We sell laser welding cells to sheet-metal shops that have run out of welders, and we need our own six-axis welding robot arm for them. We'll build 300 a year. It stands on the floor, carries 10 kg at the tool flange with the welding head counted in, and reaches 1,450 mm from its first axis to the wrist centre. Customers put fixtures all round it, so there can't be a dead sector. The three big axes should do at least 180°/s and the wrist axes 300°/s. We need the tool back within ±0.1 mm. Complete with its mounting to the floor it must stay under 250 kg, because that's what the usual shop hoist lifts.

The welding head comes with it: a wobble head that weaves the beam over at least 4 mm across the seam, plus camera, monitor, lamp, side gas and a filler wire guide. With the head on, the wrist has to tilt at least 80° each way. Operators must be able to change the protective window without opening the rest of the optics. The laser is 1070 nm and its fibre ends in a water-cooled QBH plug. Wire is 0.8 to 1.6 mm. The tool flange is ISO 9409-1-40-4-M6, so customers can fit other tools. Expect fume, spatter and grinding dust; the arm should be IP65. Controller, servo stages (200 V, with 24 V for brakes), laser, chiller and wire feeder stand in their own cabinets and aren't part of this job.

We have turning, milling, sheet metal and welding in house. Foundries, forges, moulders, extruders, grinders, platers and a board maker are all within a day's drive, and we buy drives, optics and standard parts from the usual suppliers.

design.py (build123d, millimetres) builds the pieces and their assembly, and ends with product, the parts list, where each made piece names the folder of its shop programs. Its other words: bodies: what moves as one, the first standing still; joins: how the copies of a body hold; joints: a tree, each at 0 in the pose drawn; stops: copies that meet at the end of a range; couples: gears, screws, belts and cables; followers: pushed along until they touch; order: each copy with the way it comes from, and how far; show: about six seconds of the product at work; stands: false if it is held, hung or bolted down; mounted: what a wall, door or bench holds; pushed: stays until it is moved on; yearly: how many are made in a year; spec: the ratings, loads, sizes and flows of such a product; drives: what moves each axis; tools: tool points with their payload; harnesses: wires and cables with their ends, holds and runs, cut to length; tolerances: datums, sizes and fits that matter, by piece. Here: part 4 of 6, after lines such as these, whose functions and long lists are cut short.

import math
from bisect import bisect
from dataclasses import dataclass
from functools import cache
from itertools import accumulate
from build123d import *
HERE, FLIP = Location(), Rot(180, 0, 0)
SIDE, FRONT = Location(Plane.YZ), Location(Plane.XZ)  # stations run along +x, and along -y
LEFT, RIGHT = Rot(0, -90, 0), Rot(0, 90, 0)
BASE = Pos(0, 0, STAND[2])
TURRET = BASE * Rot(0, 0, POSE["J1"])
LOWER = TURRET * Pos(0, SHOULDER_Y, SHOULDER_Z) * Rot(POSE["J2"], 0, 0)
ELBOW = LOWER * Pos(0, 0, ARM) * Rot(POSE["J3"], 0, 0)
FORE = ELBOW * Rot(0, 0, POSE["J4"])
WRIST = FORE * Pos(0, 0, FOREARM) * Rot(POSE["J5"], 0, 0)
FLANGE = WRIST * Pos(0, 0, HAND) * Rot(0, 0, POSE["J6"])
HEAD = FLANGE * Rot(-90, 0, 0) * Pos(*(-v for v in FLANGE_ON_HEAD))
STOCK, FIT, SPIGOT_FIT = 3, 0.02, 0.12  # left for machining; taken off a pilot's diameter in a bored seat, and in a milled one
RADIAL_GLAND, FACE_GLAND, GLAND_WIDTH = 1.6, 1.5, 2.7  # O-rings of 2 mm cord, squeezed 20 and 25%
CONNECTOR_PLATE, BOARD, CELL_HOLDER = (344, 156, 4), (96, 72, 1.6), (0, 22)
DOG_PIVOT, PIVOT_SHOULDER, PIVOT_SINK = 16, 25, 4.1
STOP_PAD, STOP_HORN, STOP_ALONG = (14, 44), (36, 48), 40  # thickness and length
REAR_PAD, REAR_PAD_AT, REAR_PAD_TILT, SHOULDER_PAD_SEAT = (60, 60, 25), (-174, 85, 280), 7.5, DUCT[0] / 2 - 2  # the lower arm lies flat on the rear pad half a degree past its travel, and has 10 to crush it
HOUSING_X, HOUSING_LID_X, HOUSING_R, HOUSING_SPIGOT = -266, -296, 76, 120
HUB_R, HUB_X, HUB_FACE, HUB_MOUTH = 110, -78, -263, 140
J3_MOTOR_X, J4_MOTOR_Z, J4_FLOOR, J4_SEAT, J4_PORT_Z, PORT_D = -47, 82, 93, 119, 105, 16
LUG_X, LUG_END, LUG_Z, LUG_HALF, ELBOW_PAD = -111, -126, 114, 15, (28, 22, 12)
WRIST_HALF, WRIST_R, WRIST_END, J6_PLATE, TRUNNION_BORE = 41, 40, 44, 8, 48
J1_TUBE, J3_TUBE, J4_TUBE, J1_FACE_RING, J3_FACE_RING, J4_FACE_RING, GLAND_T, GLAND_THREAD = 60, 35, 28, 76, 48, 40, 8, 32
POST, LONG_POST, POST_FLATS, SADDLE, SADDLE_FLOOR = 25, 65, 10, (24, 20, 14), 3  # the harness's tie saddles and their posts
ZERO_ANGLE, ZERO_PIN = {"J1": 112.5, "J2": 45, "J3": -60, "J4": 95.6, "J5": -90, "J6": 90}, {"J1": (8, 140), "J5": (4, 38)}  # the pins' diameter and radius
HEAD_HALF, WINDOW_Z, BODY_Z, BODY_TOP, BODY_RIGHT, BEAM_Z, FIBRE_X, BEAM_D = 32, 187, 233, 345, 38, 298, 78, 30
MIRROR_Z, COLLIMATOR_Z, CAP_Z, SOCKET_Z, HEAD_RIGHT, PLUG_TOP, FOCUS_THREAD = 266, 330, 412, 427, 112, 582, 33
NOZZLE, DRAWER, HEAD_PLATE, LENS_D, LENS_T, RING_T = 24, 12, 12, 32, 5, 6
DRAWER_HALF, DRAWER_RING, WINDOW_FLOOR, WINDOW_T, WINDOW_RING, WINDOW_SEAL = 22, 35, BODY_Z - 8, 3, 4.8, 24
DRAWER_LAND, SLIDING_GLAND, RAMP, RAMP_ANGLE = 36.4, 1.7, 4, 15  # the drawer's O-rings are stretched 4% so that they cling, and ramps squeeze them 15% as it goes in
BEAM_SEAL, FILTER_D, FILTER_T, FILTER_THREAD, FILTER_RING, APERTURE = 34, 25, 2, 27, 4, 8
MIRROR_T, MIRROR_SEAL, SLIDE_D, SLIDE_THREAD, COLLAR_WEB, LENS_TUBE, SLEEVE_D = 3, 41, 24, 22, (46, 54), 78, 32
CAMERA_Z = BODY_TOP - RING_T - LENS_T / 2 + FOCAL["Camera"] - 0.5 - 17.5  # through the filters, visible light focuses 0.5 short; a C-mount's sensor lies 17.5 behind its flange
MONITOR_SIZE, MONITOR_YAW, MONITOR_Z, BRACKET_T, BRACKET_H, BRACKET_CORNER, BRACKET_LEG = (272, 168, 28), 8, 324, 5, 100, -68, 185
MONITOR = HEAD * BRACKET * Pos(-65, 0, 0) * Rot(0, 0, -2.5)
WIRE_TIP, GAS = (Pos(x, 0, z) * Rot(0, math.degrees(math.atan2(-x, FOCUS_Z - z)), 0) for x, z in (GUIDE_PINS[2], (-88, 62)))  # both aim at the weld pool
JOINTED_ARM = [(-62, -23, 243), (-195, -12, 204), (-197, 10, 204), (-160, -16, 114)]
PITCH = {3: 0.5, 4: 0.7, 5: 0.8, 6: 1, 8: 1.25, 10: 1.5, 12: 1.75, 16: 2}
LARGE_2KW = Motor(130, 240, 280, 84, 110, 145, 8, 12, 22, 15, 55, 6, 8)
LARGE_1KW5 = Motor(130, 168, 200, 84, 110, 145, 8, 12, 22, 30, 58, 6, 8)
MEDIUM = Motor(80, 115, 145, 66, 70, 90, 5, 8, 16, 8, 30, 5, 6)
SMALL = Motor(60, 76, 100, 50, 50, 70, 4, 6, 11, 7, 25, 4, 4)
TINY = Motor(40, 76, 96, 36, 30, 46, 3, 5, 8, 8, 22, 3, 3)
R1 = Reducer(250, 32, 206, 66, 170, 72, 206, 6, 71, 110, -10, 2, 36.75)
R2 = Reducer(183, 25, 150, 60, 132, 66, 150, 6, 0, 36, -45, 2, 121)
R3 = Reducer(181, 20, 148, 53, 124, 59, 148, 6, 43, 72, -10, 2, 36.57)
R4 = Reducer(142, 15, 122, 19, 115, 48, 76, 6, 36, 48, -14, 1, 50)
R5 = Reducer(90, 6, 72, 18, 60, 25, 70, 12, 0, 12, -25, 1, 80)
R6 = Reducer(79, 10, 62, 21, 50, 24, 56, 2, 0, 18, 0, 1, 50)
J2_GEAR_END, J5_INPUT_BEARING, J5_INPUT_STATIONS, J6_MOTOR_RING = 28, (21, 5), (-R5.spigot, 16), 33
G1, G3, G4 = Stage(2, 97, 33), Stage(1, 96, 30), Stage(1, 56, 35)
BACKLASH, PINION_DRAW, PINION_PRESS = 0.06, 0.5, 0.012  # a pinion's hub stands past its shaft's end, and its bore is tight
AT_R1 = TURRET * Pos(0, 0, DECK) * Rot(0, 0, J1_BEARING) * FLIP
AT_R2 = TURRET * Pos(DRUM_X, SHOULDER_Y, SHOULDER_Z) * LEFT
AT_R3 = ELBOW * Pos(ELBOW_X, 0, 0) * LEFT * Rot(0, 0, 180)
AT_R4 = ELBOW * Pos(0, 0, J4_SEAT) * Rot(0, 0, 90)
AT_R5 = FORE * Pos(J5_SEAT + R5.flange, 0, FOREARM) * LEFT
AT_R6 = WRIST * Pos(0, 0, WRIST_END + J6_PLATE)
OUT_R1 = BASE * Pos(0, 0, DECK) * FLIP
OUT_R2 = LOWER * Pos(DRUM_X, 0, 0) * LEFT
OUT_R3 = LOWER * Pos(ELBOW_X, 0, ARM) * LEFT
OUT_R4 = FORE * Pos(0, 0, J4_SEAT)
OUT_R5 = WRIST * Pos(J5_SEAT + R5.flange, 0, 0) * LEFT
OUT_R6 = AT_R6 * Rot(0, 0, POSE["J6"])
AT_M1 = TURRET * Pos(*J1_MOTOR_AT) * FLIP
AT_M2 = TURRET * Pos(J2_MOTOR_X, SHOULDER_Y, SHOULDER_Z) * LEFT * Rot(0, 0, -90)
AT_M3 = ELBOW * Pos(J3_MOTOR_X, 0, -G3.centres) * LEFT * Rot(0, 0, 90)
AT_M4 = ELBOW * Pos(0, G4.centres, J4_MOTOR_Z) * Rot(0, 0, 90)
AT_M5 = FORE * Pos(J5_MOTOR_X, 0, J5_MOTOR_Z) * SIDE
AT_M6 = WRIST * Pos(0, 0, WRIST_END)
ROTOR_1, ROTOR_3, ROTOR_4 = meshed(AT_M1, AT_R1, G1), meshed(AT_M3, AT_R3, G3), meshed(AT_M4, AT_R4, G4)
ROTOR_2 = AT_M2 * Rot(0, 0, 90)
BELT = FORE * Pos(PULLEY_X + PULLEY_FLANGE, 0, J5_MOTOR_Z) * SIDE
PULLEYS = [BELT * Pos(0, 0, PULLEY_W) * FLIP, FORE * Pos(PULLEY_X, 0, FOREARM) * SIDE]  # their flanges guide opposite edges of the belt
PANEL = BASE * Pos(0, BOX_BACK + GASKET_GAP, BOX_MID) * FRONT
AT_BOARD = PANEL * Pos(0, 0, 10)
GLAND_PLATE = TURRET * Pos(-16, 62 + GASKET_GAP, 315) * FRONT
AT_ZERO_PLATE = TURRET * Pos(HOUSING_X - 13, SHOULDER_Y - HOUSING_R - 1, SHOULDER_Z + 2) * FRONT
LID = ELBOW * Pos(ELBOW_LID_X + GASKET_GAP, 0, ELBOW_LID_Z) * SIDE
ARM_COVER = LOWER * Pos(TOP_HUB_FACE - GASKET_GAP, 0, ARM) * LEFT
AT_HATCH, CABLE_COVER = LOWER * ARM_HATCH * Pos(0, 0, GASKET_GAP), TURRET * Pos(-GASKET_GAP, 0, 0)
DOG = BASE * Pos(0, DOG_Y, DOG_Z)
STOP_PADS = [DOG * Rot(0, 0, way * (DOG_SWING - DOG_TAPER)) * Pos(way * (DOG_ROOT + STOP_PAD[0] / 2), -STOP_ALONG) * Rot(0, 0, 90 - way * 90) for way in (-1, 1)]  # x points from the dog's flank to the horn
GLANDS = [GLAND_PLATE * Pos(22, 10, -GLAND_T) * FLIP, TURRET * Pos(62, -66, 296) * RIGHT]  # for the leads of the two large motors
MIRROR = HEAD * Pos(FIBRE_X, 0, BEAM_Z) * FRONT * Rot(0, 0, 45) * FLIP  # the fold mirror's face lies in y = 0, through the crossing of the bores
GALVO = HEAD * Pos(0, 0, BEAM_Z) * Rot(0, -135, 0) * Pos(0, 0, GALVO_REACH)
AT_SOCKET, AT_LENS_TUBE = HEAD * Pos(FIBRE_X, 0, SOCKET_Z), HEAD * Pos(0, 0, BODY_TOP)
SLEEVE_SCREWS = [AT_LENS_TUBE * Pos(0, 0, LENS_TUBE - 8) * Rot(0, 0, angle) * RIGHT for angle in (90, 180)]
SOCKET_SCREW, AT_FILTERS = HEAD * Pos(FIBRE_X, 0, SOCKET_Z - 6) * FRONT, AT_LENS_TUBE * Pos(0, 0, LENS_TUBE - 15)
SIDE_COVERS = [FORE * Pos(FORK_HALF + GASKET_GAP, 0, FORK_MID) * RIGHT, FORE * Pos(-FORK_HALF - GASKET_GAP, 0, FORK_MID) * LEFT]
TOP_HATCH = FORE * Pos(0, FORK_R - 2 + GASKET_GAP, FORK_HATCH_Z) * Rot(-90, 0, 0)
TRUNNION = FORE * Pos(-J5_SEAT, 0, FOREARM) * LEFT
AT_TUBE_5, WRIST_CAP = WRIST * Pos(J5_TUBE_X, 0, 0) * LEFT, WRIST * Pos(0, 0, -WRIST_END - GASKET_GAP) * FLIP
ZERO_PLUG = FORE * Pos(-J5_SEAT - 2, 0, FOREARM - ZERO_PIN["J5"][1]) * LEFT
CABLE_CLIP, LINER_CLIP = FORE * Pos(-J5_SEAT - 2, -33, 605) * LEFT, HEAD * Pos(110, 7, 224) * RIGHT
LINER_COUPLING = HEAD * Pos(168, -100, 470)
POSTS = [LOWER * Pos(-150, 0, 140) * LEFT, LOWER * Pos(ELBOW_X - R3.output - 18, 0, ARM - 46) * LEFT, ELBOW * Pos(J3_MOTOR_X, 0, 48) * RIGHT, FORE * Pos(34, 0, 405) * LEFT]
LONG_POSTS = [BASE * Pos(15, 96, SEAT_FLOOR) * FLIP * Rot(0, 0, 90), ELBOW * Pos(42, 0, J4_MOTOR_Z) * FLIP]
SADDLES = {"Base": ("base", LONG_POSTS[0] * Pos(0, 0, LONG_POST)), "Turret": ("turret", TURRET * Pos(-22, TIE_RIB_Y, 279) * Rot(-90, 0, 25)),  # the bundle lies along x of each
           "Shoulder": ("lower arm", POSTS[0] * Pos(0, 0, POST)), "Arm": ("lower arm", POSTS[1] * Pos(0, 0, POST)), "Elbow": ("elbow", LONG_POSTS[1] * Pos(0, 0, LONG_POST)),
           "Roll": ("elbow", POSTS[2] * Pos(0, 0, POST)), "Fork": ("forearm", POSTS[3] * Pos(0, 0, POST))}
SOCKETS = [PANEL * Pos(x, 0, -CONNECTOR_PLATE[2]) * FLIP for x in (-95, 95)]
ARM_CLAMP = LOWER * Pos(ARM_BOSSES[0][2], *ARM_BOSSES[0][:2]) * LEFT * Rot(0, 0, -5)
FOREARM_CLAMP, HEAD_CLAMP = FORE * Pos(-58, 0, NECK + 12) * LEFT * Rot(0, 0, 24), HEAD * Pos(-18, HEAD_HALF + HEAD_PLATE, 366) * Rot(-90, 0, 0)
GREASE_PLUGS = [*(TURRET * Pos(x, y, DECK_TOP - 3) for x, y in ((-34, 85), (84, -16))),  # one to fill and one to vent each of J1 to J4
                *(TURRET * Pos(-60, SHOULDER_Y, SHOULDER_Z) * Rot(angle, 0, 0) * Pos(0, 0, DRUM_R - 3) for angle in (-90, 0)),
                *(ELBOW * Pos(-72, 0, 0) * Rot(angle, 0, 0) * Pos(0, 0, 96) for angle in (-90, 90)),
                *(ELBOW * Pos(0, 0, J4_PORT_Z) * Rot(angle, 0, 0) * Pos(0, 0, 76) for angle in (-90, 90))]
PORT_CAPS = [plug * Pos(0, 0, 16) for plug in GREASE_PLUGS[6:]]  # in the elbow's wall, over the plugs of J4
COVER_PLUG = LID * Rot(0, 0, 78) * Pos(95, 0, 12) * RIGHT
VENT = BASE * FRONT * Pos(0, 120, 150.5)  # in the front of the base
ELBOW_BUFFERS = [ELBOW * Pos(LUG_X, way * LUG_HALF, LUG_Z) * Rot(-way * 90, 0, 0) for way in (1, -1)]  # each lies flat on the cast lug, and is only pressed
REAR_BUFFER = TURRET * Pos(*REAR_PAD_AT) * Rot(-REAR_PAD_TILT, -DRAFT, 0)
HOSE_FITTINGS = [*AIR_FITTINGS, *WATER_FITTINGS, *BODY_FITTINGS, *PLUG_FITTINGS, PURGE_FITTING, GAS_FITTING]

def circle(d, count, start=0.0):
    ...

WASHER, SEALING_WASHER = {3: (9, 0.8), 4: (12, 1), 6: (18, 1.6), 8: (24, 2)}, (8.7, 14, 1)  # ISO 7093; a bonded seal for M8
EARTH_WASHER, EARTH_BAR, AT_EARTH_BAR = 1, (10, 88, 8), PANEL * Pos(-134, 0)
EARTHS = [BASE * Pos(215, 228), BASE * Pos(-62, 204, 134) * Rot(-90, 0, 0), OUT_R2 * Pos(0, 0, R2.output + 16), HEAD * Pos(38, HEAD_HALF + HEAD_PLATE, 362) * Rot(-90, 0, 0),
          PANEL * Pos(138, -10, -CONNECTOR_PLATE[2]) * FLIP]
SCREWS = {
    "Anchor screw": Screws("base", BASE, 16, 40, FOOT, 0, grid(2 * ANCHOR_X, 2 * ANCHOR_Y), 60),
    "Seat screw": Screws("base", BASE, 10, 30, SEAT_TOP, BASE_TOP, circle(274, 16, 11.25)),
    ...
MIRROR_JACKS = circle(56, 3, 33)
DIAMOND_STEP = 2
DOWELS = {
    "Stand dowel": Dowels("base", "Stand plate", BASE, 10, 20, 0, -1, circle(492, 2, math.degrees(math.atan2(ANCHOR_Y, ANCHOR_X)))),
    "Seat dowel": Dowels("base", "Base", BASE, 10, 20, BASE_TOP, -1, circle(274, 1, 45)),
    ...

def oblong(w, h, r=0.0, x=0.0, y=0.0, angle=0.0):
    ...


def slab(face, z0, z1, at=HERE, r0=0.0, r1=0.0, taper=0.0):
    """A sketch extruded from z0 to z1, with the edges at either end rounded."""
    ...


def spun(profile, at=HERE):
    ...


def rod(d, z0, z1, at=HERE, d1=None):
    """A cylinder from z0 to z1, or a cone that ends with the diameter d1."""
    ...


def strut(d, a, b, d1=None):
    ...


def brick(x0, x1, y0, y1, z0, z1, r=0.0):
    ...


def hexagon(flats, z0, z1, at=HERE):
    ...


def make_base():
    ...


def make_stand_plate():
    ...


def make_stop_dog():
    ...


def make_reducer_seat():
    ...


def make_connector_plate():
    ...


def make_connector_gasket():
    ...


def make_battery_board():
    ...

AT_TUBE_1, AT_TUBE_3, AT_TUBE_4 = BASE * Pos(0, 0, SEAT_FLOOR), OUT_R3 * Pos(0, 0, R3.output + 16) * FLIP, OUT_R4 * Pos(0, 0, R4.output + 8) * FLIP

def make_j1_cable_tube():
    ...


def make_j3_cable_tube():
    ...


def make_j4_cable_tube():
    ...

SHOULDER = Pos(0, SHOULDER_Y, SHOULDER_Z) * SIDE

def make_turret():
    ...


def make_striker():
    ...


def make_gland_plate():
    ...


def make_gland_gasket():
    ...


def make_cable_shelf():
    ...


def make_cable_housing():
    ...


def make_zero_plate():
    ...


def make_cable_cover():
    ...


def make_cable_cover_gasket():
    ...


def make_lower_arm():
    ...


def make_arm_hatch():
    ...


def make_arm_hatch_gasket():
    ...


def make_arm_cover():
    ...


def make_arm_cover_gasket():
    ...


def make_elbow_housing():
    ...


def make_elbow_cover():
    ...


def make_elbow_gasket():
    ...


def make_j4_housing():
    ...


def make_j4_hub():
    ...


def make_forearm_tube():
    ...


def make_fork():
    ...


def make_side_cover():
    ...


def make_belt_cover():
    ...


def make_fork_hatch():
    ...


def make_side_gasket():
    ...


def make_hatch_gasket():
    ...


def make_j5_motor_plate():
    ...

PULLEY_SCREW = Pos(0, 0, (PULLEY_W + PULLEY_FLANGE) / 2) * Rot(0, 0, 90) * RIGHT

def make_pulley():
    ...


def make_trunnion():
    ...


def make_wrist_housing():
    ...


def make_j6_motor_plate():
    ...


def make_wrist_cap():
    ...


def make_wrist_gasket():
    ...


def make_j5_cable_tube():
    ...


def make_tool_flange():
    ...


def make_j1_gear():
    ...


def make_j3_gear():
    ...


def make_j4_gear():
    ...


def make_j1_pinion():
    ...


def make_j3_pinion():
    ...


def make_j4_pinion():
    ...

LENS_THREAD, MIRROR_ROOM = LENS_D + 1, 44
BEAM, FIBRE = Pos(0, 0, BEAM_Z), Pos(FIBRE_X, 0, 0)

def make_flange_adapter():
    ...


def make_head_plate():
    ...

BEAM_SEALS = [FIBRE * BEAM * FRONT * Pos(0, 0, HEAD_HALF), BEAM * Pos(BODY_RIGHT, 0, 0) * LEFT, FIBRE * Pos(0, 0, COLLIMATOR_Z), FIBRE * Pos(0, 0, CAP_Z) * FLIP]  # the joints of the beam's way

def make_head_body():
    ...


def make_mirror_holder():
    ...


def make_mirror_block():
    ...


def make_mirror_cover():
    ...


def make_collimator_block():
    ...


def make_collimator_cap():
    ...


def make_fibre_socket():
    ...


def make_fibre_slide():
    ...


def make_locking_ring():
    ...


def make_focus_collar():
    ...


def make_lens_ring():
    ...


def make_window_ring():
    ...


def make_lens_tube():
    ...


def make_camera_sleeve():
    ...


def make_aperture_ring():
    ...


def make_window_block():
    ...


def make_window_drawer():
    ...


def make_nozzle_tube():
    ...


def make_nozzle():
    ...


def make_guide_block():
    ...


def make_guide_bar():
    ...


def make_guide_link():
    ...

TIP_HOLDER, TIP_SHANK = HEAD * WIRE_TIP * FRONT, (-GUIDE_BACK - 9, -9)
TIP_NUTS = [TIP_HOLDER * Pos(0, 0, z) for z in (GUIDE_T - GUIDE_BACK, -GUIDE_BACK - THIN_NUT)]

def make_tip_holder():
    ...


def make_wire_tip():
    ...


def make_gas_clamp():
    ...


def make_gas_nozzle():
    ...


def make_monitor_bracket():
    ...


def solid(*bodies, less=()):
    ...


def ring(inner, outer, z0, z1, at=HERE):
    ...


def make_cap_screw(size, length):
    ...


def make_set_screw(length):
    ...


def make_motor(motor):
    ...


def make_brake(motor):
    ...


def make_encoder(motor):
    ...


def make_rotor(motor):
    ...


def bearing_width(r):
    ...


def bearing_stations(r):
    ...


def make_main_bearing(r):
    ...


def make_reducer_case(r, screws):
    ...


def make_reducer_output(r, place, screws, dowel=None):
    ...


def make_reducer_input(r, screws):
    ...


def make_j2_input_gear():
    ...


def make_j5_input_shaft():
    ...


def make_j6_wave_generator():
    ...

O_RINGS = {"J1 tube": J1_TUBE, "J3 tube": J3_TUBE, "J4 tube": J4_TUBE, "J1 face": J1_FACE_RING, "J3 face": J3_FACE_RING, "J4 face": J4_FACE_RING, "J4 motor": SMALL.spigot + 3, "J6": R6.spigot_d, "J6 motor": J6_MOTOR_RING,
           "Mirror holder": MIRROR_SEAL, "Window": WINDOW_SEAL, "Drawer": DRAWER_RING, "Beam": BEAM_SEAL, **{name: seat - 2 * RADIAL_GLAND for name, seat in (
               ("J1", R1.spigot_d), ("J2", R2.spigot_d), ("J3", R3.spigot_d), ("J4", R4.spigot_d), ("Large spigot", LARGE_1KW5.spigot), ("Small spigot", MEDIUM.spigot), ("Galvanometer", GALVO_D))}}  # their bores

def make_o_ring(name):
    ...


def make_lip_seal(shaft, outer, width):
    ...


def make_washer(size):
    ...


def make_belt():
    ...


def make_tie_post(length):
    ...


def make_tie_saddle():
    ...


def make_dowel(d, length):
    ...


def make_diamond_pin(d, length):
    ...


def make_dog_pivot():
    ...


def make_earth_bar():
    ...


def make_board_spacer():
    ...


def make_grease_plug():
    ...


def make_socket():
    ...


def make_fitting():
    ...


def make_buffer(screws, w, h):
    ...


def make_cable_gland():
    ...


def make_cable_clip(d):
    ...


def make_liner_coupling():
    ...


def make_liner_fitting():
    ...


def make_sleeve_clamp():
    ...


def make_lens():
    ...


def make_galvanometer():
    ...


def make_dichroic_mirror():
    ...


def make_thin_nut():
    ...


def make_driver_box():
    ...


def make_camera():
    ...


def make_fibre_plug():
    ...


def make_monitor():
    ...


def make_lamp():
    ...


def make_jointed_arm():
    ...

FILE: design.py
@cache
def make_ball_heads():
    root, end = JOINTED_ARM[0], JOINTED_ARM[-1]
    at, stud = SIDE * Pos(*root[1:]), GAS * Pos(15, 0)
    return (solid(rod(6, -HEAD_HALF, 7 - HEAD_HALF, at), rod(18, root[0], -HEAD_HALF, at), Solid.make_sphere(12).moved(Pos(*root))),
            solid(rod(6, -14, -5, stud), rod(16, -62, -14, stud), spun([(0, 0), (2.5, 0), (2.5, 12), (7, 12), (7, 17, 1), (0, 17)], stud * Pos(0, 0, -44) * RIGHT),
                  strut(11, end, tuple((stud * Pos(0, 0, -56)).position)), Solid.make_sphere(11).moved(Pos(*end))))


def make_star_knob():
    return solid(spun([(0, 20), (10, 20), (10, 28), (22, 28, 2), (22, 42, 4), (0, 42)]), less=[rod(12, 26, 44, Pos(x, y)) for x, y in circle(48, 7)])


def fitted(name):
    s = SCREWS[name]
    return [s.frame * Pos(x, y, s.head) * (FLIP if s.way > 0 else HERE) * make_cap_screw(s.size, s.length) for x, y in s.points]


def dowels(name):
    p = DOWELS[name]
    make = make_diamond_pin if p.diamond else make_dowel
    return [p.frame * Pos(x, y, p.face - p.length / 2) * Rot(0, 0, math.degrees(math.atan2(y, x))) * make(p.d, p.length) for x, y in p.points]


LENSES = [HEAD * Pos(0, 0, BODY_Z + RING_T + LENS_T) * FLIP, HEAD * FIBRE * Pos(0, 0, CAP_Z - RING_T - LENS_T), HEAD * Pos(0, 0, BODY_TOP - RING_T - LENS_T)]

if __name__ == "__main__":
    pulley = make_pulley()
    side_gasket = make_side_gasket()
    lens_ring = make_lens_ring()
    assembly = Compound(children=[
        BASE * make_stand_plate(),  # Stand plate-1
        BASE * make_base(),  # Base-1
        BASE * make_reducer_seat(),  # Reducer seat-1
        DOG * make_stop_dog(),  # Stop dog-1
        DOG * Pos(0, 0, -PIVOT_SINK) * make_dog_pivot(),  # Dog pivot-1
        VENT * solid(hexagon(16, 0, 6), rod(12, -10, 0), less=[rod(6, -10, 3)]),  # Vent plug-1
        *[place * make_buffer("Left stop pad screw", *STOP_PAD) for place in STOP_PADS],  # Stop pad
        PANEL * make_connector_plate(),  # Connector plate-1
        PANEL * make_connector_gasket(),  # Connector gasket-1
        AT_EARTH_BAR * make_earth_bar(),  # Earth bar-1
        AT_BOARD * make_battery_board(),  # Battery board-1
        *[PANEL * Pos(x, y) * make_board_spacer() for x, y in SCREWS["Board screw"].points],  # Board spacer
        *[place * make_socket() for place in SOCKETS],  # Base socket
        AT_TUBE_1 * make_j1_cable_tube(),  # J1 cable tube-1
        TURRET * make_turret(),  # Turret-1
        TURRET * make_striker(),  # Striker-1
        GLAND_PLATE * make_gland_plate(),  # Gland plate-1
        GLAND_PLATE * make_gland_gasket(),  # Gland gasket-1
        *[place * make_cable_gland() for place in GLANDS],  # Cable gland
        TURRET * make_cable_shelf(),  # Cable shelf-1
        TURRET * make_cable_housing(),  # Cable housing-1
        AT_ZERO_PLATE * make_zero_plate(),  # Zero plate-1
        CABLE_COVER * make_cable_cover(),  # Cable cover-1
        CABLE_COVER * SIDE * make_cable_cover_gasket(),  # Cable cover gasket-1
        TURRET * FRONT * make_buffer("Shoulder buffer screw", 34, 30),  # Shoulder buffer-1
        REAR_BUFFER * make_buffer("Rear buffer screw", *REAR_PAD[:2]),  # Rear buffer-1
        LOWER * make_lower_arm(),  # Lower arm-1
        AT_HATCH * make_arm_hatch(),  # Arm hatch-1
        AT_HATCH * make_arm_hatch_gasket(),  # Arm hatch gasket-1
        ARM_COVER * make_arm_cover(),  # Arm cover-1
        ARM_COVER * make_arm_cover_gasket(),  # Arm cover gasket-1
        AT_TUBE_3 * make_j3_cable_tube(),  # J3 cable tube-1
        ELBOW * make_elbow_housing(),  # Elbow housing-1
        LID * make_elbow_cover(),  # Elbow cover-1
        LID * make_elbow_gasket(),  # Elbow gasket-1
        COVER_PLUG * make_grease_plug(),  # Cover plug-1
        *[place * make_buffer("Front elbow buffer screw", *ELBOW_PAD[:2]) for place in ELBOW_BUFFERS],  # Elbow buffer
        ELBOW * make_j4_housing(),  # J4 housing-1
        FORE * make_j4_hub(),  # J4 hub-1
        AT_TUBE_4 * make_j4_cable_tube(),  # J4 cable tube-1
        FORE * make_forearm_tube(),  # Forearm tube-1
        FORE * make_fork(),  # Fork-1
        SIDE_COVERS[0] * make_belt_cover(),  # Belt cover-1
        SIDE_COVERS[1] * make_side_cover(),  # Side cover-1
        TOP_HATCH * make_fork_hatch(),  # Fork hatch-1
        *[place * side_gasket for place in SIDE_COVERS],  # Side gasket
        TOP_HATCH * make_hatch_gasket(),  # Hatch gasket-1
        AT_M5 * make_j5_motor_plate(),  # J5 motor plate-1
        *[place * pulley for place in PULLEYS],  # Pulley
        *[place * PULLEY_SCREW * Pos(0, 0, SMALL.shaft / 2 + 10) * make_set_screw(10) for place in PULLEYS],  # Pulley set screw, thread lock
        BELT * make_belt(),  # Belt-1

        TRUNNION * make_trunnion(),  # Trunnion-1
        ZERO_PLUG * solid(rod(ZERO_PIN["J5"][0] + 0.2, -6, 0), rod(6, 0, 2)),  # Zero hole plug-1
        WRIST * make_wrist_housing(),  # Wrist housing-1
        WRIST * SIDE * Pos(0, 0, -WRIST_HALF) * solid(ring(35, 39, 0, 7)),  # Wrist bearing inner ring-1
        WRIST * SIDE * Pos(0, 0, -WRIST_HALF) * solid(ring(39.1, 47, 0, 7)),  # Wrist bearing outer ring-1
        AT_M6 * make_j6_motor_plate(),  # J6 motor plate-1
        WRIST_CAP * make_wrist_cap(),  # Wrist cap-1
        WRIST_CAP * make_wrist_gasket(),  # Wrist gasket-1
        AT_TUBE_5 * make_j5_cable_tube(),  # J5 cable tube-1
        FLANGE * make_tool_flange(),  # Tool flange-1
        AT_R1 * make_j1_gear(),  # J1 gear-1
        AT_R3 * make_j3_gear(),  # J3 gear-1
        AT_R4 * make_j4_gear(),  # J4 gear-1
        ROTOR_1 * make_j1_pinion(),  # J1 pinion-1
        ROTOR_3 * make_j3_pinion(),  # J3 pinion-1
        ROTOR_4 * make_j4_pinion(),  # J4 pinion-1
        ROTOR_1 * Pos(0, 0, LARGE_1KW5.reach + PINION_DRAW) * make_washer(8),  # J1 pinion washer-1
        ROTOR_3 * Pos(0, 0, MEDIUM.reach + PINION_DRAW) * make_washer(6),  # J3 pinion washer-1
        ROTOR_4 * Pos(0, 0, SMALL.reach + PINION_DRAW) * make_washer(4),  # J4 pinion washer-1
        AT_M1 * make_motor(LARGE_1KW5),  # J1 motor-1
        ROTOR_1 * make_rotor(LARGE_1KW5),  # J1 rotor-1
        AT_M1 * make_brake(LARGE_1KW5),  # J1 brake-1
        AT_M1 * make_encoder(LARGE_1KW5),  # J1 encoder-1
        AT_R1 * make_reducer_case(R1, "J1 case screw"),  # J1 reducer case-1
        OUT_R1 * make_reducer_output(R1, OUT_R1, "J1 output screw", "J1 output dowel"),  # J1 reducer output-1
        AT_R1 * make_reducer_input(R1, "J1 gear screw, thread lock"),  # J1 reducer input-1
        *[AT_R1 * Pos(0, 0, z) * make_main_bearing(R1) for z in bearing_stations(R1)],  # J1 main bearing
        AT_M2 * make_motor(LARGE_2KW),  # J2 motor-1
        ROTOR_2 * make_rotor(LARGE_2KW),  # J2 rotor-1
        AT_M2 * make_brake(LARGE_2KW),  # J2 brake-1
        AT_M2 * make_encoder(LARGE_2KW),  # J2 encoder-1
        AT_R2 * make_reducer_case(R2, "J2 case screw"),  # J2 reducer case-1
        OUT_R2 * make_reducer_output(R2, OUT_R2, "J2 output screw", "J2 output dowel"),  # J2 reducer output-1
        AT_R2 * make_j2_input_gear(),  # J2 reducer input-1
        AT_R2 * Pos(0, 0, J2_GEAR_END) * solid(ring(*SEALING_WASHER[:2], 0, SEALING_WASHER[2])),  # J2 sealing washer-1
        *[AT_R2 * Pos(0, 0, z) * make_main_bearing(R2) for z in bearing_stations(R2)],  # J2 main bearing
        AT_M3 * make_motor(MEDIUM),  # J3 motor-1
        ROTOR_3 * make_rotor(MEDIUM),  # J3 rotor-1
        AT_M3 * make_brake(MEDIUM),  # J3 brake-1
        AT_M3 * make_encoder(MEDIUM),  # J3 encoder-1
        AT_R3 * make_reducer_case(R3, "J3 case screw"),  # J3 reducer case-1
        OUT_R3 * make_reducer_output(R3, OUT_R3, "J3 output screw", "J3 output dowel"),  # J3 reducer output-1
        AT_R3 * make_reducer_input(R3, "J3 gear screw, thread lock"),  # J3 reducer input-1
        *[AT_R3 * Pos(0, 0, z) * make_main_bearing(R3) for z in bearing_stations(R3)],  # J3 main bearing
        AT_M4 * make_motor(SMALL),  # J4 motor-1
        ROTOR_4 * make_rotor(SMALL),  # J4 rotor-1
        AT_M4 * make_brake(SMALL),  # J4 brake-1
        AT_M4 * make_encoder(SMALL),  # J4 encoder-1
        AT_R4 * make_reducer_case(R4, "J4 case screw"),  # J4 reducer case-1
        OUT_R4 * make_reducer_output(R4, OUT_R4, "J4 output screw", "J4 output dowel"),  # J4 reducer output-1
        AT_R4 * make_reducer_input(R4, "J4 gear screw, thread lock"),  # J4 reducer input-1
        *[AT_R4 * Pos(0, 0, z) * make_main_bearing(R4) for z in bearing_stations(R4)],  # J4 main bearing
        AT_M5 * make_motor(SMALL),  # J5 motor-1
        AT_M5 * make_rotor(SMALL),  # J5 rotor-1
        AT_M5 * make_brake(SMALL),  # J5 brake-1
        AT_M5 * make_encoder(SMALL),  # J5 encoder-1
        AT_R5 * make_reducer_case(R5, "J5 case screw"),  # J5 reducer case-1
        OUT_R5 * make_reducer_output(R5, OUT_R5, "J5 output screw"),  # J5 reducer output-1
        AT_R5 * Rot(0, 0, 90) * make_j5_input_shaft(),  # J5 reducer input-1
        *[AT_R5 * Pos(0, 0, z) * solid(ring(R5.input_d + 0.06, J5_INPUT_BEARING[0], 0, J5_INPUT_BEARING[1])) for z in J5_INPUT_STATIONS],  # J5 input bearing
        *[AT_R5 * Pos(0, 0, z) * make_main_bearing(R5) for z in bearing_stations(R5)],  # J5 main bearing
        AT_M6 * make_motor(TINY),  # J6 motor-1
        AT_M6 * make_rotor(TINY),  # J6 rotor-1
        AT_M6 * make_brake(TINY),  # J6 brake-1
        AT_M6 * make_encoder(TINY),  # J6 encoder-1
        AT_R6 * make_reducer_case(R6, "J6 case screw"),  # J6 reducer case-1
        OUT_R6 * make_reducer_output(R6, OUT_R6, "Tool flange screw"),  # J6 reducer output-1
        AT_R6 * make_j6_wave_generator(),  # J6 reducer input-1
        AT_R6 * Pos(0, 0, R6.generator_end) * make_washer(3),  # J6 generator washer-1
        *[AT_R6 * Pos(0, 0, z) * make_main_bearing(R6) for z in bearing_stations(R6)],  # J6 main bearing
        TURRET * Pos(0, 0, 230) * make_lip_seal(60, 75, 8),  # J1 lip seal-1
        TURRET * SHOULDER * Pos(0, 0, -43) * make_lip_seal(36, 52, 7),  # J2 lip seal-1
        ELBOW * SIDE * Pos(0, 0, -62) * make_lip_seal(35, 47, 7),  # J3 lip seal-1
        ELBOW * Pos(0, 0, J4_FLOOR) * FLIP * make_lip_seal(J4_TUBE, 38, 7),  # J4 lip seal-1
        LOWER * SIDE * Pos(0, 0, HUB_FACE) * make_lip_seal(HOUSING_SPIGOT, HUB_MOUTH, 7.5),  # Shoulder lip seal-1
        AT_R1 * Pos(0, 0, -3) * make_o_ring("J1"),  # J1 O-ring-1
        AT_R2 * Pos(0, 0, -3) * make_o_ring("J2"),  # J2 O-ring-1
        AT_R3 * Pos(0, 0, -3) * make_o_ring("J3"),  # J3 O-ring-1
        AT_R4 * Pos(0, 0, -3) * make_o_ring("J4"),  # J4 O-ring-1
        AT_R6 * Pos(0, 0, FACE_GLAND / 2) * make_o_ring("J6"),  # J6 O-ring-1
        AT_M4 * Pos(0, 0, FACE_GLAND / 2) * make_o_ring("J4 motor"),  # J4 motor O-ring-1
        AT_M6 * Pos(0, 0, FACE_GLAND / 2) * make_o_ring("J6 motor"),  # J6 motor O-ring-1
        AT_M1 * Pos(0, 0, 2.55) * make_o_ring("Large spigot"),  # Large spigot O-ring-1
        AT_M3 * Pos(0, 0, 2.55) * make_o_ring("Small spigot"),  # Small spigot O-ring-1
        AT_TUBE_1 * Pos(0, 0, GLAND_WIDTH / 2) * make_o_ring("J1 tube"),  # J1 tube O-ring-1
        AT_TUBE_3 * Pos(0, 0, GLAND_WIDTH / 2) * make_o_ring("J3 tube"),  # J3 tube O-ring-1
        AT_TUBE_4 * Pos(0, 0, GLAND_WIDTH / 2) * make_o_ring("J4 tube"),  # J4 tube O-ring-1
        OUT_R1 * Pos(0, 0, R1.output + FACE_GLAND / 2) * make_o_ring("J1 face"),  # J1 face O-ring-1
        OUT_R3 * Pos(0, 0, R3.output + FACE_GLAND / 2) * make_o_ring("J3 face"),  # J3 face O-ring-1
        OUT_R4 * Pos(0, 0, R4.output + FACE_GLAND / 2) * make_o_ring("J4 face"),  # J4 face O-ring-1
        *[place * make_grease_plug() for place in GREASE_PLUGS],  # Grease plug
        *[place * solid(rod(PORT_D + 0.3, -8, 0), rod(PORT_D + 4, 0, 1.5), less=[rod(PORT_D - 4, -8, -1)]) for place in PORT_CAPS],  # Port cap
        *[place * solid(ring(5.3, 10, 0, EARTH_WASHER)) for place in EARTHS],  # Earth washer
        CABLE_CLIP * make_cable_clip(5.6),  # Cable clip-1
        LINER_CLIP * make_cable_clip(4),  # Liner clip-1
        *[place * make_tie_post(POST) for place in POSTS],  # Tie post
        *[place * make_tie_post(LONG_POST) for place in LONG_POSTS],  # Long tie post
        *[place * make_tie_saddle() for _, place in SADDLES.values()],  # Tie saddle
        *[place * make_sleeve_clamp() for place in (ARM_CLAMP, FOREARM_CLAMP, HEAD_CLAMP)],  # Sleeve clamp
        *[place * make_fitting() for place in HOSE_FITTINGS],  # Hose fitting
        FLANGE * Pos(20, 0, -8) * make_dowel(6, 16),  # Flange dowel-1
        FLANGE * make_flange_adapter(),  # Flange adapter-1
        HEAD * make_head_plate(),  # Head plate-1
        HEAD * make_head_body(),  # Head body-1
        MIRROR * make_mirror_holder(),  # Mirror holder-1
        MIRROR * Pos(0, 0, HEAD_HALF - 5 + GLAND_WIDTH / 2) * make_o_ring("Mirror holder"),  # Mirror holder O-ring-1
        *[MIRROR * Pos(x, y, HEAD_HALF + 6) * make_set_screw(6) for x, y in MIRROR_JACKS],  # Mirror jack screw
        MIRROR * brick(-17, 17, 0, MIRROR_T, -18, 20),  # Fold mirror-1
        HEAD * make_mirror_block(),  # Mirror block-1
        HEAD * FIBRE * BEAM * FRONT * make_mirror_cover(),  # Mirror cover-1
        *[HEAD * place * Pos(0, 0, -FACE_GLAND / 2) * make_o_ring("Beam") for place in BEAM_SEALS],  # Beam O-ring
        GALVO * make_galvanometer(),  # Galvanometer-1
        GALVO * make_dichroic_mirror(),  # Dichroic mirror-1
        GALVO * Pos(0, 0, -3) * make_o_ring("Galvanometer"),  # Galvanometer O-ring-1
        HEAD * make_driver_box(),  # Driver box-1
        HEAD * make_collimator_block(),  # Collimator block-1
        HEAD * make_collimator_cap(),  # Collimator cap-1
        LENSES[0] * make_lens(),  # Focus lens-1
        LENSES[1] * make_lens(),  # Collimating lens-1
        LENSES[2] * make_lens(),  # Camera lens-1
        *[place * Pos(0, 0, LENS_T) * lens_ring for place in LENSES[:2]],  # Lens ring
        AT_SOCKET * make_fibre_socket(),  # Fibre socket-1
        SOCKET_SCREW * Pos(0, 0, 15 + 16) * make_set_screw(16),  # Socket set screw-1
        AT_SOCKET * make_fibre_slide(),  # Fibre slide-1
        AT_SOCKET * make_locking_ring(),  # Locking ring-1
        AT_SOCKET * make_focus_collar(),  # Focus collar-1
        AT_SOCKET * make_fibre_plug(),  # Fibre plug-1
        AT_LENS_TUBE * make_lens_tube(),  # Lens tube-1
        AT_LENS_TUBE * make_camera_sleeve(),  # Camera sleeve-1
        AT_FILTERS * Pos(0, 0, FILTER_RING) * FLIP * make_aperture_ring(),  # Aperture ring-1
        AT_FILTERS * Pos(0, 0, FILTER_RING) * solid(rod(FILTER_D, 0, FILTER_T)),  # Blocking filter-1
        AT_FILTERS * Pos(0, 0, FILTER_RING + FILTER_T) * solid(rod(FILTER_D, 0, FILTER_T)),  # Grey filter-1
        *[place * Pos(0, 0, SLEEVE_D / 2 - FIT + 6) * make_set_screw(6) for place in SLEEVE_SCREWS],  # Camera set screw
        HEAD * Pos(0, 0, CAMERA_Z) * make_camera(),  # Camera-1
        HEAD * make_window_block(),  # Window block-1
        HEAD * make_window_drawer(),  # Window drawer-1
        HEAD * Pos(0, 0, WINDOW_FLOOR) * solid(rod(LENS_D - 0.1, 0, WINDOW_T)),  # Protective window-1
        HEAD * Pos(0, 0, WINDOW_FLOOR + WINDOW_T) * make_window_ring(),  # Window ring-1
        HEAD * Pos(0, 0, WINDOW_FLOOR - FACE_GLAND / 2) * make_o_ring("Window"),  # Window O-ring-1
        *[HEAD * Pos(0, 0, z) * make_o_ring("Drawer") for z in (BODY_Z - SLIDING_GLAND / 2, BODY_Z - DRAWER + SLIDING_GLAND / 2)],  # Drawer O-ring
        HEAD * make_nozzle_tube(),  # Nozzle tube-1
        HEAD * make_nozzle(),  # Nozzle-1
        HEAD * make_guide_block(),  # Guide block-1
        HEAD * FRONT * make_guide_bar(),  # Guide bar-1
        HEAD * FRONT * make_guide_link(),  # Guide link-1
        TIP_HOLDER * make_tip_holder(),  # Tip holder-1
        *[place * make_thin_nut() for place in TIP_NUTS],  # Tip holder nut
        HEAD * WIRE_TIP * make_wire_tip(),  # Wire tip-1
        HEAD * WIRE_TIP * make_liner_fitting(),  # Liner fitting-1
        LINER_COUPLING * make_liner_coupling(),  # Liner coupling-1
        *[place * make_set_screw(6) for place in (TIP_HOLDER * Pos(0, 0, 9), HEAD * GAS * FRONT * Pos(0, -3, 12))],  # Clamping set screw
        HEAD * GAS * make_gas_clamp(),  # Gas clamp-1
        HEAD * GAS * make_gas_nozzle(),  # Gas nozzle-1
        HEAD * make_jointed_arm(),  # Jointed arm-1
        HEAD * make_ball_heads()[0],  # Jointed arm root-1
        HEAD * make_ball_heads()[1],  # Jointed arm end-1
        HEAD * Pos(JOINTED_ARM[1][0], 0, JOINTED_ARM[1][2]) * FRONT * make_star_knob(),  # Jointed arm knob-1
        HEAD * make_monitor_bracket(),  # Monitor bracket-1
        MONITOR * make_monitor(),  # Monitor-1
        MONITOR * solid(slab(oblong(MONITOR_SIZE[0] - 46, MONITOR_SIZE[1] - 42, 0, 0, 3), MONITOR_SIZE[2] - 4, MONITOR_SIZE[2] - 3)),  # Monitor screen-1
        HEAD * make_lamp(),  # Lamp-1
        *fitted("Anchor screw"),  # Anchor screw
        *fitted("Seat screw"),  # Seat screw
        *fitted("Connector plate screw"),  # Connector plate screw
        *fitted("Power socket screw"),  # Power socket screw
        *fitted("Signal socket screw"),  # Signal socket screw
        *fitted("Board screw"),  # Board screw
        *fitted("Stand earth stud"),  # Stand earth stud
        *fitted("Base earth stud"),  # Base earth stud
        *fitted("Arm earth stud"),  # Arm earth stud
        *fitted("Head earth stud"),  # Head earth stud
        *fitted("Panel earth stud"),  # Panel earth stud
        *fitted("Earth bar screw"),  # Earth bar screw
        *fitted("Striker screw"),  # Striker screw
        *fitted("Left stop pad screw"),  # Left stop pad screw
        *fitted("Right stop pad screw"),  # Right stop pad screw
        *fitted("Rear buffer screw"),  # Rear buffer screw
        *fitted("Zero plate screw"),  # Zero plate screw
        *fitted("Base saddle screw"),  # Base saddle screw
        *fitted("Turret saddle screw"),  # Turret saddle screw
        *fitted("Shoulder saddle screw"),  # Shoulder saddle screw
        *fitted("Arm saddle screw"),  # Arm saddle screw
        *fitted("Elbow saddle screw"),  # Elbow saddle screw
        *fitted("Roll saddle screw"),  # Roll saddle screw
        *fitted("Fork saddle screw"),  # Fork saddle screw
        *fitted("J1 case screw"),  # J1 case screw
        *fitted("J1 output screw"),  # J1 output screw
        *fitted("J1 gear screw, thread lock"),  # J1 gear screw, thread lock
        *fitted("J1 tube screw"),  # J1 tube screw
        *fitted("J1 motor screw"),  # J1 motor screw
        *fitted("J1 pinion screw, thread lock"),  # J1 pinion screw, thread lock
        *fitted("J2 case screw"),  # J2 case screw
        *fitted("J2 output screw"),  # J2 output screw
        *fitted("J2 motor screw"),  # J2 motor screw
        *fitted("J2 gear draw bolt, thread lock"),  # J2 gear draw bolt, thread lock
        *fitted("Gland plate screw"),  # Gland plate screw
        *fitted("Shelf screw"),  # Shelf screw
        *fitted("Shoulder buffer screw"),  # Shoulder buffer screw
        *fitted("Cable housing screw"),  # Cable housing screw
        *fitted("Cable cover screw"),  # Cable cover screw
        *fitted("Arm hatch screw"),  # Arm hatch screw
        *fitted("Arm cover screw"),  # Arm cover screw
        *fitted("J3 case screw"),  # J3 case screw
        *fitted("J3 output screw"),  # J3 output screw
        *fitted("J3 gear screw, thread lock"),  # J3 gear screw, thread lock
        *fitted("J3 tube screw"),  # J3 tube screw
        *fitted("J3 motor screw"),  # J3 motor screw
        *fitted("J3 pinion screw, thread lock"),  # J3 pinion screw, thread lock
        *fitted("Elbow cover screw"),  # Elbow cover screw
        *fitted("Front elbow buffer screw"),  # Front elbow buffer screw
        *fitted("Rear elbow buffer screw"),  # Rear elbow buffer screw
        *fitted("J4 housing screw"),  # J4 housing screw
        *fitted("J4 case screw"),  # J4 case screw
        *fitted("J4 output screw"),  # J4 output screw
        *fitted("J4 gear screw, thread lock"),  # J4 gear screw, thread lock
        *fitted("J4 tube screw"),  # J4 tube screw
        *fitted("J4 motor screw"),  # J4 motor screw
        *fitted("J4 pinion screw, thread lock"),  # J4 pinion screw, thread lock
        *fitted("Forearm screw"),  # Forearm screw
        *fitted("Neck screw"),  # Neck screw
        *fitted("J5 case screw"),  # J5 case screw
        *fitted("J5 output screw"),  # J5 output screw
        *fitted("J5 motor screw"),  # J5 motor screw
        *fitted("J5 plate screw"),  # J5 plate screw
        *fitted("Trunnion screw"),  # Trunnion screw
        *fitted("Cable clip screw"),  # Cable clip screw
        *fitted("Belt cover screw"),  # Belt cover screw
        *fitted("Wire cover screw"),  # Wire cover screw
        *fitted("Fork hatch screw"),  # Fork hatch screw
        *fitted("J6 case screw"),  # J6 case screw
        *fitted("J6 motor screw, thread sealant"),  # J6 motor screw, thread sealant
        *fitted("J6 generator screw, thread lock"),  # J6 generator screw, thread lock
        *fitted("Wrist cap screw"),  # Wrist cap screw
        *fitted("Tool flange screw"),  # Tool flange screw
        *fitted("Adapter screw"),  # Adapter screw
        *fitted("Head plate screw"),  # Head plate screw
        *fitted("Head body screw"),  # Head body screw
        *fitted("Mirror block screw"),  # Mirror block screw
        *fitted("Mirror cover screw"),  # Mirror cover screw
        *fitted("Galvanometer screw"),  # Galvanometer screw
        *fitted("Mirror holder screw"),  # Mirror holder screw
        *fitted("Collimator screw"),  # Collimator screw
        *fitted("Collimator cap screw"),  # Collimator cap screw
        *fitted("Driver box screw"),  # Driver box screw
        *fitted("Window block screw"),  # Window block screw
        *fitted("Drawer screw"),  # Drawer screw
        *fitted("Monitor bracket screw"),  # Monitor bracket screw
        *fitted("Monitor screw"),  # Monitor screw
        *fitted("Lamp screw"),  # Lamp screw
        *fitted("Guide block screw"),  # Guide block screw
        *fitted("Guide bar screw"),  # Guide bar screw
        *fitted("Guide link screw"),  # Guide link screw
        *fitted("Slide key screw"),  # Slide key screw
        *fitted("Liner clip screw"),  # Liner clip screw
        *dowels("Stand dowel"),  # Stand dowel
        *dowels("Seat dowel"),  # Seat dowel
        *dowels("J1 output dowel"),  # J1 output dowel
        *dowels("Cable housing dowel"),  # Cable housing dowel
        *dowels("J2 output dowel"),  # J2 output dowel
        *dowels("J3 output dowel"),  # J3 output dowel
        *dowels("J4 output dowel"),  # J4 output dowel
        *dowels("Forearm dowel"),  # Forearm dowel
        *dowels("Neck dowel"),  # Neck dowel
        *dowels("Adapter dowel"),  # Adapter dowel
        *dowels("Head dowel"),  # Head dowel
        *dowels("Mirror holder dowel"),  # Mirror holder dowel
        *dowels("Mirror block dowel"),  # Mirror block dowel
        *dowels("Guide block dowel"),  # Guide block dowel
        *dowels("Collimator cap dowel"),  # Collimator cap dowel
    ])


# ---------------------------------------------------------------- product
def spot(place, x=0.0, y=0.0, z=0.0):
    return [round(v, 4) for v in (place * Pos(x, y, z)).position]


def toward(place, x=0.0, y=0.0, z=1.0):
    return [round(v, 6) for v in (place * Pos(x, y, z)).position - place.position]


def each(*names):
    """The copies of those pieces; a name that ends in a number is one copy."""
    counts = {"Board spacer": 4, "J1 main bearing": 2, "J2 main bearing": 2, "J3 main bearing": 2, "Base socket": 2, "Stop pad": 2, "Port cap": 2, "Beam O-ring": 4, "Tip holder nut": 2, "Mirror jack screw": 3,
              **{n: len(s.points) for n, s in (SCREWS | DOWELS).items()}}
    return [copy for n in names for copy in ([n] if n[-1].isdigit() or n[0] == "@" else [f"{n}-{k + 1}" for k in range(counts.get(n, 1))])]


def thread(d, z0, z1, male=False, pitch=None, at=HERE):
    return {"male": male, "d": d, "pitch": pitch or PITCH[d], "from": spot(at, z=z0), "to": spot(at, z=z1)}


def threads_for(place, name):
    s = SCREWS[name]
    return [thread(s.size, s.face, s.thread_end, at=place.inverse() * s.frame * Pos(x, y)) for x, y in s.points]


def made(material, finish, *names):
    return {n: {"folder": n.lower().replace(" ", "_"), "material": material, "finish": finish, **({"threads": FINE_THREADS[n]} if n in FINE_THREADS else {})} for n in names}


def bought(name, grams, finish="steel", material="steel", threads=()):
    return {"bought": name, "grams": round(grams, 1), "finish": finish, "material": material, **({"threads": list(threads)} if threads else {})}


def servo(axis, motor, name, grams):
    end = [thread(motor.end_screw, motor.reach, motor.reach - 17)] if motor.end_screw else []
    return {f"{axis} motor": bought(name, 0.62 * grams, "#15161c paint"), f"{axis} rotor": bought(name, 0.2 * grams, threads=end),
            f"{axis} brake": bought(name, 0.15 * grams), f"{axis} encoder": bought(name, 0.03 * grams, "#15161c paint", "aluminium")}


def reducer(axis, r, name, grams, output, screws=None, finish="steel", shares=(0.42, 0.46, 0.08)):
    """shares: what case, output and input have of the unit's mass."""
    gear = f"{axis} gear screw, thread lock"
    return {f"{axis} reducer case": bought(name, shares[0] * grams, finish), f"{axis} reducer output": bought(name, shares[1] * grams, threads=threads_for(output, screws or f"{axis} output screw")),
            f"{axis} reducer input": bought(name, shares[2] * grams, threads=threads_for(SCREWS[gear].frame, gear) if gear in SCREWS else ()), f"{axis} main bearing": bought(name, 0.0065 * math.pi * r.output_d * bearing_width(r) ** 2)}


FINE_THREADS = {
    "Head body": [thread(LENS_THREAD, BODY_Z, BODY_Z + RING_T + 2, pitch=1), thread(LENS_THREAD, BODY_TOP, BODY_TOP - RING_T - 2, pitch=1)],
    "Collimator block": [thread(LENS_THREAD, CAP_Z, CAP_Z - RING_T - 2, pitch=1, at=FIBRE)],
    "Collimator cap": [thread(30, SOCKET_Z, CAP_Z, pitch=1, at=FIBRE)],
    "Fibre socket": [thread(30, -10, -2, True, 1), thread(FOCUS_THREAD, 39, 18, True, 1)],
    "Locking ring": [thread(FOCUS_THREAD, 17, 32, pitch=1)],
    "Focus collar": [thread(FOCUS_THREAD, 32, 42, pitch=1)],
    "Fibre slide": [thread(SLIDE_THREAD, COLLAR_WEB[1] + FIT + 8, COLLAR_WEB[1] + FIT + 2, True, 1)],
    "Window drawer": [thread(LENS_THREAD, BODY_Z - 0.1, WINDOW_FLOOR + 2, pitch=1)],
    "Window ring": [thread(LENS_THREAD, WINDOW_RING, 0, True, 1)],
    "Lens ring": [thread(LENS_THREAD, RING_T, 0, True, 1)],
    "Lens tube": [thread(LENS_THREAD, -6, -2, True, 1)],
    "Camera sleeve": [thread(25.4, CAMERA_Z - BODY_TOP + 5, CAMERA_Z - BODY_TOP + 2, True, 0.794), thread(FILTER_THREAD, 0, FILTER_RING + 1.5, pitch=1, at=AT_LENS_TUBE.inverse() * AT_FILTERS)],
    "Aperture ring": [thread(FILTER_THREAD, FILTER_RING, 0, True, 1)],
    "Tip holder": [thread(6, *TIP_SHANK, True)],
    "Window block": [thread(28, WINDOW_Z, WINDOW_Z + 12, pitch=1)],
    "Nozzle tube": [thread(28, WINDOW_Z + 10, WINDOW_Z + 2, True, 1), thread(12, NOZZLE, NOZZLE + 10, pitch=1)],
    "Wire tip": [thread(6, -28, -21, True)],
    "Nozzle": [thread(12, NOZZLE + 8, NOZZLE + 2, True, 1)],
}
HIGH_TENSILE = {"Anchor", "case", "output", "gear", "pinion", "flange", "buffer", "Striker"}  # screws of class 12.9, which aren't plated
CREAM, ANODISED, BLUE = "#e4e4cf paint", "aluminium", "#23307f paint"  # the blue, black and grey of the head's made pieces are dyed anodising
FRICTION_ARM, SCREEN, WRIST_BEARING = "articulating friction arm 11 inch, M6 studs", "LCD monitor 12 V 8 W, BNC input, VESA 75", "ball bearing 6807-2RS 35 x 47 x 7"
J5_UNIT = "sealed strain wave reducer size 20, full length, 80:1, 34 / 74 N m, with crossed roller bearing and an input shaft in two ball bearings"
SCANNER = "galvanometer 15 V, 22 mm case with flange, with dichroic mirror 19 x 26 x 2 for 1070 nm"
PIECES = {
    **made("mild steel S235", "#2f5580 paint", "Stand plate"),
    **made("ductile iron", CREAM, "Base", "Reducer seat"),
    **made("aluminium A356", CREAM, "Turret", "Cable housing", "Cable cover", "Lower arm", "Elbow housing", "Elbow cover", "Forearm tube", "Fork", "Side cover", "Belt cover", "Wrist housing"),  # heat-treated to T6 before machining
    **made("mild steel S235", CREAM, "Connector plate", "Cable shelf"),
    **made("structural steel S355", CREAM, "Striker"),
    **made("structural steel S355", "zinc steel", "Stop dog"),
    **made("aluminium 5052-H32", CREAM, "Gland plate", "Arm hatch", "Fork hatch"),
    **made("aluminium 6061-T6", CREAM, "Arm cover", "J4 housing", "J4 hub", "J6 motor plate", "Wrist cap"),
    **made("steel C45", "blackened steel", "J1 cable tube", "J3 cable tube", "J4 cable tube", "Trunnion", "Tool flange"),
    **made("mild steel S235", "zinc steel", "J5 motor plate"),
    **made("rubber NBR", "black rubber", "Connector gasket", "Elbow gasket", "Side gasket", "Hatch gasket", "Cable cover gasket", "Arm hatch gasket", "Arm cover gasket"),
    **made("FR4", "green plastic", "Battery board"),
    **made("aluminium 6061-T6", ANODISED, "Pulley", "Flange adapter", "Head plate", "Head body", "Mirror holder", "Mirror block", "Collimator block", "Collimator cap", "Fibre socket", "Focus collar",
           "Lens ring", "Window ring", "Window block", "Nozzle tube", "Guide block", "Tip holder", "Gas clamp"),
    **made("aluminium 6061-T6", BLUE, "Locking ring", "Window drawer"),
    **made("aluminium 6061-T6", "black paint", "Lens tube", "Camera sleeve"),
    **made("brass C360", "brass", "Fibre slide"),
    **made("aluminium 5052-H32", ANODISED, "Mirror cover", "Monitor bracket"),
    **made("aluminium 6061-T6", "#75736e paint", "Guide bar", "Guide link"),
    **made("copper", "copper", "Nozzle", "Wire tip", "Gas nozzle"),
    **made("rubber NBR", "black rubber", "Gland gasket", "Wrist gasket"),
    **made("aluminium 6061-T6", ANODISED, "J5 cable tube"),
    **made("aluminium 6061-T6", "black paint", "Aperture ring"),
    **made("aluminium 5052-H32", CREAM, "Zero plate"),
    **servo("J1", LARGE_1KW5, "AC servo motor 200 V 1.5 kW 4.8 N m, with 24 V brake 9 N m, oil seal and 17-bit absolute encoder", 8200),
    **servo("J2", LARGE_2KW, "AC servo motor 200 V 2 kW 6.4 N m, with 24 V brake 12 N m, oil seal and 17-bit absolute encoder", 11500),
    **servo("J3", MEDIUM, "AC servo motor 200 V 750 W 2.4 N m, with 24 V brake 3.2 N m, oil seal and 17-bit absolute encoder", 2900),
    **servo("J4", SMALL, "AC servo motor 200 V 200 W 0.64 N m, with 24 V brake 1.3 N m, oil seal and 17-bit absolute encoder", 1200),
    **servo("J5", SMALL, "AC servo motor 200 V 200 W 0.64 N m, with 24 V brake 1.3 N m and 17-bit absolute encoder", 1200),
    **servo("J6", TINY, "AC servo motor 200 V 100 W 0.32 N m, with 24 V brake 0.35 N m, oil seal and 17-bit absolute encoder", 600),
    **reducer("J1", R1, "hollow cycloidal reducer size 100C, 36.75:1, with sealed angular-contact main bearings", 18000, OUT_R1, finish=CREAM),
    **reducer("J2", R2, "cycloidal reducer size 60N, 121:1, with input gear and sealed angular-contact main bearings", 8900, OUT_R2, shares=(0.33, 0.59, 0.04)),
    **reducer("J3", R3, "hollow cycloidal reducer size 27C, 36.57:1, with sealed angular-contact main bearings", 8000, OUT_R3),
    **reducer("J4", R4, "hollow strain wave reducer size 32, 50:1, with sealed crossed roller bearing for 580 N m of tilt", 4500, OUT_R4, shares=(0.17, 0.66, 0.12)),
    **reducer("J5", R5, J5_UNIT, 1100, OUT_R5),
    "J5 input bearing": bought(J5_UNIT, 6),
    **{f"{axis} {wheel}": bought(f"{kind}, spur, module {stage.module}, {count} teeth, case-hardened, teeth ground to ISO 1328 grade 5", grams)  # the meshes run at up to 15.6 m/s
       for axis, stage, masses in (("J1", G1, (2050, 900)), ("J3", G3, (560, 85)), ("J4", G4, (95, 120)))
       for wheel, kind, count, grams in zip(("gear", "pinion"), ("centre gear", "input gear"), (stage.wheel, stage.pinion), masses)},
    **reducer("J6", R6, "strain wave reducer size 17, 50:1, with crossed roller bearing", 560, OUT_R6, "Tool flange screw", "blackened steel"),
    **{name: {"bought": f"ISO4762 M{s.size}x{s.length}", "finish": "blackened steel" if HIGH_TENSILE & set(name.split()) else "zinc steel"} for name, s in SCREWS.items()},
    **{name: bought(f"hardened diamond locating pin {p.d + DIAMOND_STEP} x {p.length}, shank {p.d} m6", 0.0065 * p.d ** 2 * p.length) if p.diamond else {"bought": f"ISO2338 {p.d}x{p.length}"} for name, p in DOWELS.items()},
    **{f"{name} washer": bought(f"large washer ISO 7093 M{size}", size ** 3 / 80) for name, size in (("J1 pinion", 8), ("J3 pinion", 6), ("J4 pinion", 4), ("J6 generator", 3))},
    **{f"{axis} lip seal": bought(f"radial shaft seal DIN 3760 {size} {rubber}", 15, "black rubber", f"rubber {rubber}") for axis, size, rubber in (
        ("J1", "60 x 75 x 8", "NBR"), ("J2", "36 x 52 x 7", "FKM"), ("J3", "35 x 47 x 7", "NBR"), ("J4", "28 x 38 x 7", "NBR"), ("Shoulder", "120 x 140 x 7.5", "NBR"))},  # the lip of J2 runs at up to 9.5 m/s
    "J2 sealing washer": bought("bonded sealing washer M8, 8.7 x 14 x 1, steel and FKM", 0.7, "zinc steel"),
    **{f"{name} O-ring": {"bought": f"ORING {d:g}x2"} for name, d in O_RINGS.items()},
    "Pulley set screw, thread lock": {"bought": "ISO4026 M4x10"},
    **{name: {"bought": "ISO4026 M4x6"} for name in ("Clamping set screw", "Camera set screw", "Mirror jack screw")},
    "Earth washer": bought("serrated lock washer DIN 6798 A 5.3", 0.4, "zinc steel"),
    "Vent plug": bought("membrane vent plug M12x1.5, IP67, with O-ring", 16, "steel", "stainless steel", [thread(12, 0, -10, True, 1.5)]),
    "Earth bar": bought("earth terminal bar, nine screw terminals for 4 mm2", 55, "brass", "brass"),
    "Dog pivot": bought("shoulder screw ISO 7379 16 x 25, M12, with thread lock", 80, "blackened steel", threads=[thread(12, 0, -18, True)]),
    "Socket set screw": {"bought": "ISO4026 M4x16"},

    "Tip holder nut": {"bought": "ISO4035 M6"},
    "Stop pad": bought("urethane stop block 44 x 14 x 20, steel sleeve", 16, "#d6b56c plastic", "TPU"),
    "Port cap": bought("rubber blanking plug for a 16 mm hole", 1.5, "black rubber", "rubber NBR"),
    "Zero hole plug": bought("rubber blanking plug for a 4 mm hole", 0.2, "black rubber", "rubber NBR"),
    "Liner clip": bought("P-clip 4 mm", 0.5, "black plastic", "PA6"),
    "Liner fitting": bought("push-in fitting 4 mm, female M6", 7, "chrome", "brass", [thread(6, -22, -28)]),
    "Liner coupling": bought("straight push-in union 4 mm", 4, "black plastic", "PA6"),
    "Cable clip": bought("P-clip 5 mm", 0.5, "white plastic", "PA6"),
    "Flange dowel": {"bought": "ISO2338 6x16"},
    "Belt": bought("toothed belt HTD 520-5M-9", 20, "black rubber", "rubber"),
    "Wrist bearing inner ring": bought(WRIST_BEARING, 10),
    "Wrist bearing outer ring": bought(WRIST_BEARING, 18),
    **{name: bought(f"hexagon spacer M6 x {length}, male and female, its stud precoated with sealing thread lock", 0.66 * length, "zinc steel", threads=[thread(6, 0, -8, True), thread(6, length, length - 12)])
       for name, length in (("Tie post", POST), ("Long tie post", LONG_POST))},
    "Tie saddle": bought("heavy-duty cable tie saddle for an M6 screw and ties to 7.6 wide", 5, "black plastic", "PA6"),
    "Board spacer": bought("hexagon spacer M3 x 10, male and female", 2, "brass", "brass", [thread(3, 0, -CONNECTOR_PLATE[2], True), thread(3, 10, 3)]),
    **dict.fromkeys(("Grease plug", "Cover plug"), bought("screw plug DIN 908 M10x1", 7, "blackened steel", threads=[thread(10, 0, -8, True, 1)])),
    "Base socket": bought("heavy-duty bulkhead socket size 16B, 40 crimp contacts 250 V 16 A and a leading earth contact", 220, "grey paint", "aluminium"),
    "Shoulder buffer": bought("urethane stop block 34 x 30 x 18, steel sleeve", 22, "#d6b56c plastic", "TPU"),
    "Rear buffer": bought("urethane stop block 60 x 60 x 25, 95 Shore A, steel sleeves", 110, "#d6b56c plastic", "TPU"),
    "Elbow buffer": bought("urethane stop block 28 x 22 x 12, steel sleeve", 10, "#d6b56c plastic", "TPU"),
